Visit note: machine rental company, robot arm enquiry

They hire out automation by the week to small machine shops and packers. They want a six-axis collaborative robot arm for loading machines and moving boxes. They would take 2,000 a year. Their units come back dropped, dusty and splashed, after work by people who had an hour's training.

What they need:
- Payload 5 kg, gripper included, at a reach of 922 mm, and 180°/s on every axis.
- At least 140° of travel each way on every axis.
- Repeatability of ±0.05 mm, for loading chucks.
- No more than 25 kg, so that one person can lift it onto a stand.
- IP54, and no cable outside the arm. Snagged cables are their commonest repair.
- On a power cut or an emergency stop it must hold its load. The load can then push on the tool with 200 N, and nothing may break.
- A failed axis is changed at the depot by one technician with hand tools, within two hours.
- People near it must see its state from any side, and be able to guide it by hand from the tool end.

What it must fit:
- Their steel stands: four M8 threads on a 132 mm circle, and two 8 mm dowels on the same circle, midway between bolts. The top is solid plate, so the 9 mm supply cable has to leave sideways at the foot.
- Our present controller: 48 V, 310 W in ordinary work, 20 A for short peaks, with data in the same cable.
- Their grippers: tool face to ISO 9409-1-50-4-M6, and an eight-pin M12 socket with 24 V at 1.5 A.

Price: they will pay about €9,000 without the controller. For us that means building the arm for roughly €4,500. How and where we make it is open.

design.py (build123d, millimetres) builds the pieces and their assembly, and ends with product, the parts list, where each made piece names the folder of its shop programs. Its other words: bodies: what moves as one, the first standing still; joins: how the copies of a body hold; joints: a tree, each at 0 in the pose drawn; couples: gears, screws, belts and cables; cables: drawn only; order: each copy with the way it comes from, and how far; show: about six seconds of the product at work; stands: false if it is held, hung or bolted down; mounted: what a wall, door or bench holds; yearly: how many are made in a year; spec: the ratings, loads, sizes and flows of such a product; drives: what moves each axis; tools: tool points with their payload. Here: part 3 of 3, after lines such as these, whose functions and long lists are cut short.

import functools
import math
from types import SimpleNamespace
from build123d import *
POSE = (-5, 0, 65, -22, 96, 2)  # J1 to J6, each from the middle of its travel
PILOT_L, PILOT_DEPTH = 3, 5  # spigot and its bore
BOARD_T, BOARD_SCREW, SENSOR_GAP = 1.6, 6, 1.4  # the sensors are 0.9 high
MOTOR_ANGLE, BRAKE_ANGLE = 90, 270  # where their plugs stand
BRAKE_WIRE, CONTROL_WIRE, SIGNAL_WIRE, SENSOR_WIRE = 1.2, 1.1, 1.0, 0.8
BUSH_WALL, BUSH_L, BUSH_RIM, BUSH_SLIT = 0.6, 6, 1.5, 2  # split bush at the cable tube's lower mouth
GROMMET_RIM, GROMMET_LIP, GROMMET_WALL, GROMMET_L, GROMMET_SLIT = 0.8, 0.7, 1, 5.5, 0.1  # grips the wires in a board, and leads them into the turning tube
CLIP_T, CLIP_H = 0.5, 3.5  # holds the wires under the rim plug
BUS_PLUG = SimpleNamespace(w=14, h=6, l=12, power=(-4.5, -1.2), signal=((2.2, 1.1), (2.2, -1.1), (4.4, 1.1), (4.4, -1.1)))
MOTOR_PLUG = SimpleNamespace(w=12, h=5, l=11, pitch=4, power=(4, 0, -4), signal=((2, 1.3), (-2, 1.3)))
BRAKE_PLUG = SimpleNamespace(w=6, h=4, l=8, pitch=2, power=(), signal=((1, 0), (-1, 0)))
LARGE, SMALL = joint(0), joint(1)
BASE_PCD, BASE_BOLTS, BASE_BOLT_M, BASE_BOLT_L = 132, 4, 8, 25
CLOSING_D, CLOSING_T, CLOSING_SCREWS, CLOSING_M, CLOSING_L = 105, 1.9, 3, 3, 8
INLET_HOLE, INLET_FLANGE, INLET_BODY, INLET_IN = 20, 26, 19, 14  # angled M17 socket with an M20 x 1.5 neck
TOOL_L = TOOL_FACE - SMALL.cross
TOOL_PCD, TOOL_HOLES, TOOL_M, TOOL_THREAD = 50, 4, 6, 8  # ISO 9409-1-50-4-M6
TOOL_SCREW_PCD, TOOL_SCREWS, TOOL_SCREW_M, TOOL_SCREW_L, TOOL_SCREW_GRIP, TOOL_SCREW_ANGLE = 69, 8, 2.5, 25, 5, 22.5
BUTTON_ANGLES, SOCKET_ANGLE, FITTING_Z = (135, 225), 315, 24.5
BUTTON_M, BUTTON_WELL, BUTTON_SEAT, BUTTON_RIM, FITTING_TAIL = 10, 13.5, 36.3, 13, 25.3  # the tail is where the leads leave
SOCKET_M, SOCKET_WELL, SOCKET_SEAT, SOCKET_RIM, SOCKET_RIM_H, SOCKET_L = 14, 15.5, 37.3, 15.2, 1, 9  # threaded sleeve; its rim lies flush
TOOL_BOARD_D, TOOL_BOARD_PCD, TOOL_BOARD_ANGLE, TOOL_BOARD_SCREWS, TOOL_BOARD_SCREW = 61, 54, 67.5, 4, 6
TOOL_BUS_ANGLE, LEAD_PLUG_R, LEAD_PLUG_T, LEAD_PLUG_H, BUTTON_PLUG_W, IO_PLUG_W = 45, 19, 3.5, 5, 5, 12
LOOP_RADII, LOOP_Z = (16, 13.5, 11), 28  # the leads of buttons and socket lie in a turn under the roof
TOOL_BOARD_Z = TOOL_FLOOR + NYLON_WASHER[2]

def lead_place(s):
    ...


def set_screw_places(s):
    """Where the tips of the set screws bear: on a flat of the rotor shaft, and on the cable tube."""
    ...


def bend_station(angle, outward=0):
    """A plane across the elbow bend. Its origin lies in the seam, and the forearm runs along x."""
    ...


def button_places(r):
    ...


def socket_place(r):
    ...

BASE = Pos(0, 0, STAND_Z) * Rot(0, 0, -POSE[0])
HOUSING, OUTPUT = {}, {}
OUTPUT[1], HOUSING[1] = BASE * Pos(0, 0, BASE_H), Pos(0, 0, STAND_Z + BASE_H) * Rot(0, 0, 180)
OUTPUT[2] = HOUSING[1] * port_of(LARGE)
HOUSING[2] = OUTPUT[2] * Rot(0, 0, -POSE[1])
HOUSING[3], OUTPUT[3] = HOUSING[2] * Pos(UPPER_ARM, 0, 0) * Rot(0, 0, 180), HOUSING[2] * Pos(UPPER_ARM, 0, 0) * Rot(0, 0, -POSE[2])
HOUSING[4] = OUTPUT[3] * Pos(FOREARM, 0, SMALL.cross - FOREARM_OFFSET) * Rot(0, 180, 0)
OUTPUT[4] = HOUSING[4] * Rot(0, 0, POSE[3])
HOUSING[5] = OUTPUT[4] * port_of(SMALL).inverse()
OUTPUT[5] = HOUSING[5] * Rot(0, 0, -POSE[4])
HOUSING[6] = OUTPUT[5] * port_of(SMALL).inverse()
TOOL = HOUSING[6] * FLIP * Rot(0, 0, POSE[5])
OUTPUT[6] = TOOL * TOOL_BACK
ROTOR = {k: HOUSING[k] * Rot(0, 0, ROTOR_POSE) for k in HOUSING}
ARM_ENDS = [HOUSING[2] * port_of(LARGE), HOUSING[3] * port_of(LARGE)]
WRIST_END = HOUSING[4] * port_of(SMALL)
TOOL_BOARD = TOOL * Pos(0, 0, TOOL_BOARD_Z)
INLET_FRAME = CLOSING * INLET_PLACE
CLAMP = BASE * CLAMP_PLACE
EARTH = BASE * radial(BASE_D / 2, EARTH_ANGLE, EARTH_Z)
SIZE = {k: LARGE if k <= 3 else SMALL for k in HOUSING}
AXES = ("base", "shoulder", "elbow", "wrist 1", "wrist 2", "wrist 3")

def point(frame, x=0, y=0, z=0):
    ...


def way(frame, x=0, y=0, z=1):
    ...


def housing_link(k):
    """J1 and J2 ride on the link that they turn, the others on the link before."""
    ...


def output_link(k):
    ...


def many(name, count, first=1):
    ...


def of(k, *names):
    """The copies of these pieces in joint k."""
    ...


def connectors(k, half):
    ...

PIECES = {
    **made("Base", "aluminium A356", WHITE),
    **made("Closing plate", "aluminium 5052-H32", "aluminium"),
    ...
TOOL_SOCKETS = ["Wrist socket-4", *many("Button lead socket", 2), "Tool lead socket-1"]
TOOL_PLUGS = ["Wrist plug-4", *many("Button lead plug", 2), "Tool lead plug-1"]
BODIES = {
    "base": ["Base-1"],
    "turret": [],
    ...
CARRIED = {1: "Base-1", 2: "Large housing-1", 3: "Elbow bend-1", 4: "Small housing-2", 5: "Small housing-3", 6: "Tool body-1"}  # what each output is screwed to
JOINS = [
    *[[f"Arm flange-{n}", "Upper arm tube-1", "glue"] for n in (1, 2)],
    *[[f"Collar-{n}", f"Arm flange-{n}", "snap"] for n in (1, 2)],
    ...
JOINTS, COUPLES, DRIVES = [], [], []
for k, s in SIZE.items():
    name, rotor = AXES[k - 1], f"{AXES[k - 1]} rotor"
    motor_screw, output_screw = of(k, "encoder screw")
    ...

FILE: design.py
# ---------------------------------------------------------------- order of assembly
def put(copies, frame=None, travel=0, side=1):
    """A step along the z of frame, from above it (side 1) or below it (side -1)."""
    return {"put": copies, "from": way(frame, z=side), "travel": travel} if frame else {"put": copies}


def group(name, steps, frame=None, travel=0, side=1):
    return [{"group": name, "steps": steps}, put([f"@{name}"], frame, travel, side)]


def wound(copies):
    return {"put": copies, "in_place": "wound"}

def drive_steps(k):
    """Builds the drive of joint k, up to its encoder rings, on the face that its output carries."""
    s, z, name = SIZE[k], HOUSING[k], AXES[k - 1]
    reach, sideways = s.z_board + 10, ROTOR[k] * set_screw_places(s)[0]
    motor_screw, output_screw = of(k, "encoder screw")
    # Reducer and motor are joined on the bench, where the nose of the rotor shaft stands on an anvil as the rear bearing is pressed on
    bench = [
        put(of(k, "flexspline", "crossed roller outer ring", "crossed roller inner ring", "circular spline", "wave generator")),
        put(of(k, "brim seal"), z, 10, -1), put(of(k, "spline seal"), z, 10), put(of(k, "rotor shaft"), z, 30), put(of(k, "wave generator screw"), z, 50, -1),
        put(of(k, "bearing inner ring", "bearing outer ring"), z, 40, -1), put(of(k, "tube bearing inner ring", "tube bearing outer ring"), z, 15),
        put(of(k, "output screw"), z, reach),  # captive under the gear plate; they are driven through the key holes once the drive stands on its link
        *group(f"{name} gear plate", [put(of(k, "gear plate")), put(of(k, "shaft seal"), z, 15, -1), put(of(k, "drive dowel"), z, 15)], z, reach),
        put(of(k, "spline screw"), z, reach),
        put(of(k, "rotor"), z, reach),
        put(of(k, "rotor clamp ring"), z, reach),
        # The motor's leads are pinned into their plug once they are through the lead bush
        *group(f"{name} motor", [put(of(k, "motor housing")), put(of(k, "rear bearing inner ring", "rear bearing outer ring"), z, 50, -1), wound(of(k, "housing retaining ring")),
                                 put(of(k, "lead bush"), z * lead_place(s), 10), put(of(k, "stator", "stator windings"), z, 50, -1), put(of(k, "stator clamp ring"), z, 15, -1)], z, reach),
        put(of(k, "tie screw"), z, reach),
        wound(of(k, "shaft retaining ring")),
    ]
    return [
        put(of(k, "dowel"), z, 15),
        *group(f"{name} output", [put(of(k, "output flange")), put(of(k, "cable tube"), z, 40), put(of(k, "cable bush"), z, 15, -1)], z, 15),
        put(of(k, "wave spring"), z, reach),
        *group(f"{name} reducer and motor", bench, z, reach),
        put(of(k, "brake", "brake disc"), z, 40), put(of(k, "brake screw")[1:], z, 40),
        put(of(k, "motor encoder ring"), z, 30), put([motor_screw], sideways, 30), put(of(k, "output encoder ring"), z, 15), put([output_screw], sideways, 30),
    ]


def shell_steps(k):
    return [put(of(k, "housing")), put(of(k, "seam seal"), HOUSING[k], 10, -1)]


def closing_steps(k):
    """Screws the drive into its housing, and fits what lies under the cap."""
    z, name = HOUSING[k], AXES[k - 1]
    # A finished, tested lead is fed through the cable tube and the board by its plug, and the split bush and grommet are closed round it
    board = [put(of(k, "drive board")), put(of(k, "grommet"), z, 15), put([*connectors(k, "socket"), *connectors(k, "plug")], z, 15)]
    return [put(of(k, "drive screw"), z, 110), put(of(k, "cable clip"), z, 40), put(of(k, "brake screw")[:1], z, 60), put(of(k, "pillar"), z, 45),
            *group(f"{name} board", board, z, 30), put(of(k, "board screw"), z, 30), put(of(k, "gasket"), z, 10), put(of(k, "cap"), z, 15), put(of(k, "cap screw"), z, 15)]


def arm_end_steps(n):
    end = ARM_ENDS[n - 1]
    return [put([f"Large dowel-{3 + n}"], end, 15), put([f"Arm flange-{n}"], end, 15), put(many("Arm screw", LARGE.face_n, (n - 1) * LARGE.face_n + 1), end, 45), put([f"Collar-{n}"], end, 40)]


# The upper arm is bonded in a jig that holds both housings by their seams; its collars slide back along the tube, off the screws
UPPER_ARM_STEPS = [*shell_steps(2), *arm_end_steps(1), put(["Upper arm tube-1"], ARM_ENDS[0], 35), *group("elbow housing", [*shell_steps(3), *arm_end_steps(2)], ARM_ENDS[0], 35)]
# The forearm is bonded likewise, as one unit with the housing of J4; that joint's drive, seal and board come out like the others
FOREARM_STEPS = [*shell_steps(4), put(["Small dowel-4"], WRIST_END, 15), put(["Wrist flange-1"], WRIST_END, 15), put(many("Wrist screw", SMALL.face_n), WRIST_END, 35),
                 put(["Forearm tube-1"], WRIST_END, 35), put(["Elbow bend-1"], WRIST_END, 35)]
CARRIED_STEPS = {4: shell_steps(5), 5: shell_steps(6), 6: [put([CARRIED[6]])]}
FITTINGS = [TOOL * p for p in (*button_places(BUTTON_SEAT), socket_place(SOCKET_SEAT))]
ORDER = [
    put(["Base-1"]),
    *group("closing plate", [put(["Closing plate-1"]), put(["Supply socket-1"], BASE, 20, -1), put(["Supply socket nut-1"], BASE, 20)], BASE, 60, -1),
    put(many("Closing screw", CLOSING_SCREWS), BASE, 55, -1),
    put(["Cable clamp-1"], CLAMP, 15), put(many("Cable clamp screw", 2), CLAMP, 20),
    put(many("Base bolt", BASE_BOLTS), BASE, 100),
    put(["Earth washer-1"], EARTH, 10), put(["Earth screw-1"], EARTH, 15),
    *drive_steps(1), *group("turret housing", shell_steps(1), HOUSING[1], 130), *closing_steps(1),
    *drive_steps(2), *group("bonded upper arm", UPPER_ARM_STEPS, HOUSING[2], 130), *closing_steps(2),
    *group("forearm", [*FOREARM_STEPS, *drive_steps(3)], HOUSING[3], 130, -1), *closing_steps(3),
    *[step for k in (4, 5, 6) for step in (*group(f"{AXES[k - 1]} drive", [*CARRIED_STEPS[k], *drive_steps(k)], HOUSING[k], 90, -1), *closing_steps(k))],
    put(many("Tool board washer", TOOL_BOARD_SCREWS), TOOL, 10),
    *group("tool board", [put(["Tool board-1"]), put(["Small grommet-4"], TOOL, 15), put([*TOOL_SOCKETS, *TOOL_PLUGS], TOOL, 15)], TOOL, 10),
    put(many("Tool board screw", TOOL_BOARD_SCREWS), TOOL, 20),
    put(["Tool dowel-1"], TOOL, 10),
    # The leads of buttons and socket are 90 long, and are plugged in while the flange is held beside the body
    *group("tool flange", [put(["Tool flange-1"]), put(["Light ring-1"], TOOL, 10, -1), *[put([f"Button-{n}", f"Button cap-{n}"], FITTINGS[n - 1], 20) for n in (1, 2)], put(["Tool socket-1"], FITTINGS[2], 20)], TOOL, 20),
    put(many("Tool flange screw", TOOL_SCREWS), TOOL, 45),
]


# ---------------------------------------------------------------- cables
def stop(body, frame, at, heading):
    return [body, point(frame, *at), way(frame, *heading)]


def backward(stops):
    return [[body, at, [-v for v in heading]] for body, at, heading in reversed(stops)]


def plug_level(s, c):
    return s.z_board + BOARD_T + c.h / 2


def pins(c):
    """The places of a connector's pins, by their numbers."""
    return [*[(y, 0) for y in c.power], *c.signal]


def core(s, n):
    """The place of bus wire n in the closed bundle: the power pair side by side, two thin wires above it and two below."""
    half, high = CONTROL_WIRE / 2, math.sqrt(s.bus_wire * CONTROL_WIRE)
    return [(-s.bus_wire / 2, 0), (s.bus_wire / 2, 0), (-half, high), (-half, -high), (half, high), (half, -high)][n]


def rim_way(k, n, wires):
    """From pin n of the plug at a board's rim, through the clip, down beside the motor and into the port."""
    s, z, body, (y, up), (across, out) = SIZE[k], HOUSING[k], housing_link(k), pins(BUS_PLUG)[n], core(wires, n)
    top, turn = plug_level(s, BUS_PLUG), s.port - PILOT_L - s.clip_r
    return [stop(body, z, (s.rim_plug, y, top + up), (1, 0, 0)), stop(body, z, (s.rim_plug + s.wire_bend + out, across, top - s.wire_bend), (0, 0, -1)),
            *[stop(body, z, (s.clip_r + out, across, height), (0, 0, -1)) for height in (s.z_pillar + CLIP_H, s.cross + turn)],
            stop(body, z, (s.clip_r + turn, across, s.cross + out), (1, 0, 0))]


def board_way(body, board, s, n):
    """From pin n of the plug at a board's centre, over an arch and down through the grommet."""
    (y, up), (across, out), bend = pins(s.centre_connector)[n], core(s, n), s.wire_bend
    return [stop(body, board, (-s.centre_plug, y, BOARD_T + s.centre_connector.h / 2 + up), (1, 0, 0)), stop(body, board, (-bend, across, BOARD_T + bend + out), (1, 0, 0)),
            *[stop(body, board, (out, across, height), (0, 0, -1)) for height in (BOARD_T, -GROMMET_L)]]


def tube_way(k, n):
    """On down the cable tube, in which the wires twist, to the output."""
    s, z, (across, out) = SIZE[k], HOUSING[k], core(SIZE[k], n)
    return [*board_way(housing_link(k), z * Pos(0, 0, s.z_board), s, n), *[stop(output_link(k), z, (out, across, height), (0, 0, -1)) for height in (s.z_tube + BUSH_L, -PILOT_L)]]


def bus_sections(n):
    """The seven lengths of bus wire n, from the supply socket to the tool board. Each ends on pin n at both its plugs."""
    across, out = core(LARGE, n)
    bend = [stop("forearm", OUTPUT[3] * Location(bend_station(angle)), (out, across, 0), (0, 0, 1)) for angle in (45, 90)]
    return [
        (LARGE, [stop("base", INLET_FRAME, (2 * out, 2 * across, INLET_IN), (0, 0, 1)), *backward(tube_way(1, n))]),
        (LARGE, [*rim_way(1, n, LARGE)[:-1], *backward(tube_way(2, n))]),
        (LARGE, [*rim_way(2, n, LARGE), *backward(rim_way(3, n, LARGE))]),
        (LARGE, [*tube_way(3, n), *bend, *backward(rim_way(4, n, LARGE))]),
        *[(SMALL, [*tube_way(k, n), *backward(rim_way(k + 1, n, SMALL)[:-1])]) for k in (4, 5)],
        (SMALL, [*tube_way(6, n)[:-1], *backward(board_way("tool end", TOOL_BOARD * Rot(0, 0, TOOL_BUS_ANGLE + 180), SMALL, n))]),
    ]


def lead(k, angle, c, pin, d, r_start, z_start):
    """From the side of a motor or brake, up past the board's rim, into its plug; d is the thickest of its wires."""
    s, body, (y, up) = SIZE[k], housing_link(k), pin
    plug, start = HOUSING[k] * Rot(0, 0, angle), HOUSING[k] * Rot(0, 0, angle + s.lead_angle - MOTOR_ANGLE)
    top, r, bend, close = plug_level(s, c), s.rim_plug + s.wire_bend, s.wire_bend - 1, y / c.pitch * (d + 0.05)
    return [stop(body, start, (r_start, close, z_start - up), (1, 0, 0)), stop(body, start, (r - bend, close, z_start - up), (1, 0, 0)), stop(body, start, (r + up, close, z_start + bend), (0, 0, 1)),
            stop(body, plug, (r + up, y, top - s.wire_bend), (0, 0, 1)), stop(body, plug, (s.rim_plug, y, top + up), (-1, 0, 0))]


def fitting_lead(angle, r, lane):
    """From a button or the tool socket, once round under the flange's roof, and down into its plug."""
    z = TOOL * Rot(0, 0, angle)
    loop = [stop("tool end", z * Rot(0, 0, turn), (r, 0, LOOP_Z + lane * SIGNAL_WIRE / 2), (0, 1, 0)) for turn in (45, 135, 225, 315)]
    return [stop("tool end", z, (FITTING_TAIL, lane, FITTING_Z), (-1, 0, 0)), *loop, stop("tool end", z, (LEAD_PLUG_R, lane, TOOL_BOARD_Z + BOARD_T + LEAD_PLUG_H), (0, 0, -1))]


def wire(d, colour, stops):
    return {"d": d, "finish": f"{colour} plastic", "through": stops}


# Rails, each from the controller through the supply socket and from board to board; the black wire is their common return
#   Drive, red, 48 V, 20 A peak and 4.8 A mean, behind the controller's contactor and fuse: the six bridges. 1.5 mm2 up to J4, 0.5 mm2 behind that board's 5 A fuse.
#   Steady, orange, 48 V, 1.3 A, fused at 2 A: 5 V and 3.3 V on every board, for controller chip, transceiver, encoder sensors and state lamps.
#     On the tool board also 24 V, 1.5 A > resettable fuse > ribbon > tool socket. No stop cuts this rail, so the encoders keep counting and a gripper keeps its load.
#   Safe, yellow, 48 V, 1 A for a moment and 0.3 A mean, fused at 2 A, through two contacts of the safety relay in series: the six brake coils, and 12 V for all gate drivers.
#     Nothing in the arm can feed it unless chafed wires touch, and each board reads it back.
# Loads and inputs
#   Motors: six-transistor bridge on the joint's board > motor plug > yellow, green and blue leads (17 A peak in J1 to J3, 4 A in J4 to J6).
#   Temperatures: a thermistor in each winding > two white leads > motor plug, and one beside each bridge; either derates and then stops the joint.
#   Brakes: safe rail > brake plug > coil > low-side transistor, which pulls in at 48 V, holds at 24 V mean (a quarter of the heat) and is read back.
#   Encoders: a sensor chip over each ring, on the underside of the joint's board; they need no cable.
#   Data: grey and white twisted pair (CAN FD) from the supply socket through every board. Buttons: two leads each to the tool board.
#   Stop button: at the controller, a stop of category 1. The drives brake on a ramp; after 0.5 s the safety relay opens the safe rail and the contactor, whatever they do.
#     No transistor can then be turned on, and every brake closes by its springs. To free a person, a key switch there closes the safe rail alone.
# Protection: the controller holds the braking resistor; each bridge trips on its comparators and has a surge diode. The base has an earth screw.
# The bus wires are fine-stranded, with FEP insulation, and made for twisting. The eight-core ribbon is drawn as one wire
CABLES = [
    *[wire(s.bus_wire if n < 2 else CONTROL_WIRE, colour, stops) for n, colour in enumerate(("red", "black", "orange", "yellow", "grey", "white")) for s, stops in bus_sections(n)],
    *[wire(SENSOR_WIRE if pin[1] else s.phase_wire, colour, lead(k, MOTOR_ANGLE, MOTOR_PLUG, pin, s.phase_wire, s.stator / 2 - s.stator_rim, s.z_leads))
      for k, s in SIZE.items() for pin, colour in zip(pins(MOTOR_PLUG), ("yellow", "green", "blue", "white", "white"))],
    *[wire(BRAKE_WIRE, colour, lead(k, BRAKE_ANGLE, BRAKE_PLUG, pin, BRAKE_WIRE, s.brake_od / 2, s.z_pillar - s.brake_l / 3))
      for k, s in SIZE.items() for pin, colour in zip(pins(BRAKE_PLUG), ("red", "black"))],
    *[wire(SIGNAL_WIRE, "white", fitting_lead(angle, r, lane)) for angle, r in zip(BUTTON_ANGLES, LOOP_RADII) for lane in (-1, 1)],
    wire(SIGNAL_WIRE, "grey", fitting_lead(SOCKET_ANGLE, LOOP_RADII[2], 0)),
]


def move(seconds, *angles):
    """A move to these angles of J1 to J6, each from the middle of its travel."""
    return {"move": {name: angle - drawn for name, angle, drawn in zip(AXES, angles, POSE)}, "seconds": seconds}


product = {
    "name": "Six-axis collaborative robot arm, 5 kg, 922 mm",
    "yearly": 2000,
    "pieces": PIECES,
    "bodies": BODIES,
    "joins": JOINS,
    "joints": JOINTS,
    "couples": COUPLES,
    "drives": DRIVES,
    "tools": [{"on": "Tool flange-1", "at": point(TOOL, z=TOOL_L), "payload_kg": 5}],
    "cables": CABLES,
    "order": ORDER,
    "show": [
        move(1.2, -90, 15, 80, -5, 90, -60),
        move(0.7, -90, 32, 92, -34, 90, -60),
        move(0.7, -90, 10, 75, 5, 90, -60),
        move(1.3, 0, -15, 60, -45, 20, 30),
        move(1.3, 95, 15, 80, -5, 90, 125),
        move(0.7, 95, 38, 78, -26, 90, 125),
        move(1.3, *POSE),
    ],
    "stands": False,
    "mounted": ["Base-1", *many("Base bolt", BASE_BOLTS)],
    "spec": {"grams": 22000, "volts": 48, "watts": 310, "ip": 54, "mates": [["Tool flange-1", f"PCD {TOOL_PCD}"], ["Base-1", f"PCD {BASE_PCD}"]],
             "loads": [{"on": "Tool flange-1", "newtons": 200, "way": [0, 0, -1], "at": point(TOOL, z=TOOL_L)}]},  # the payload in an emergency stop
}
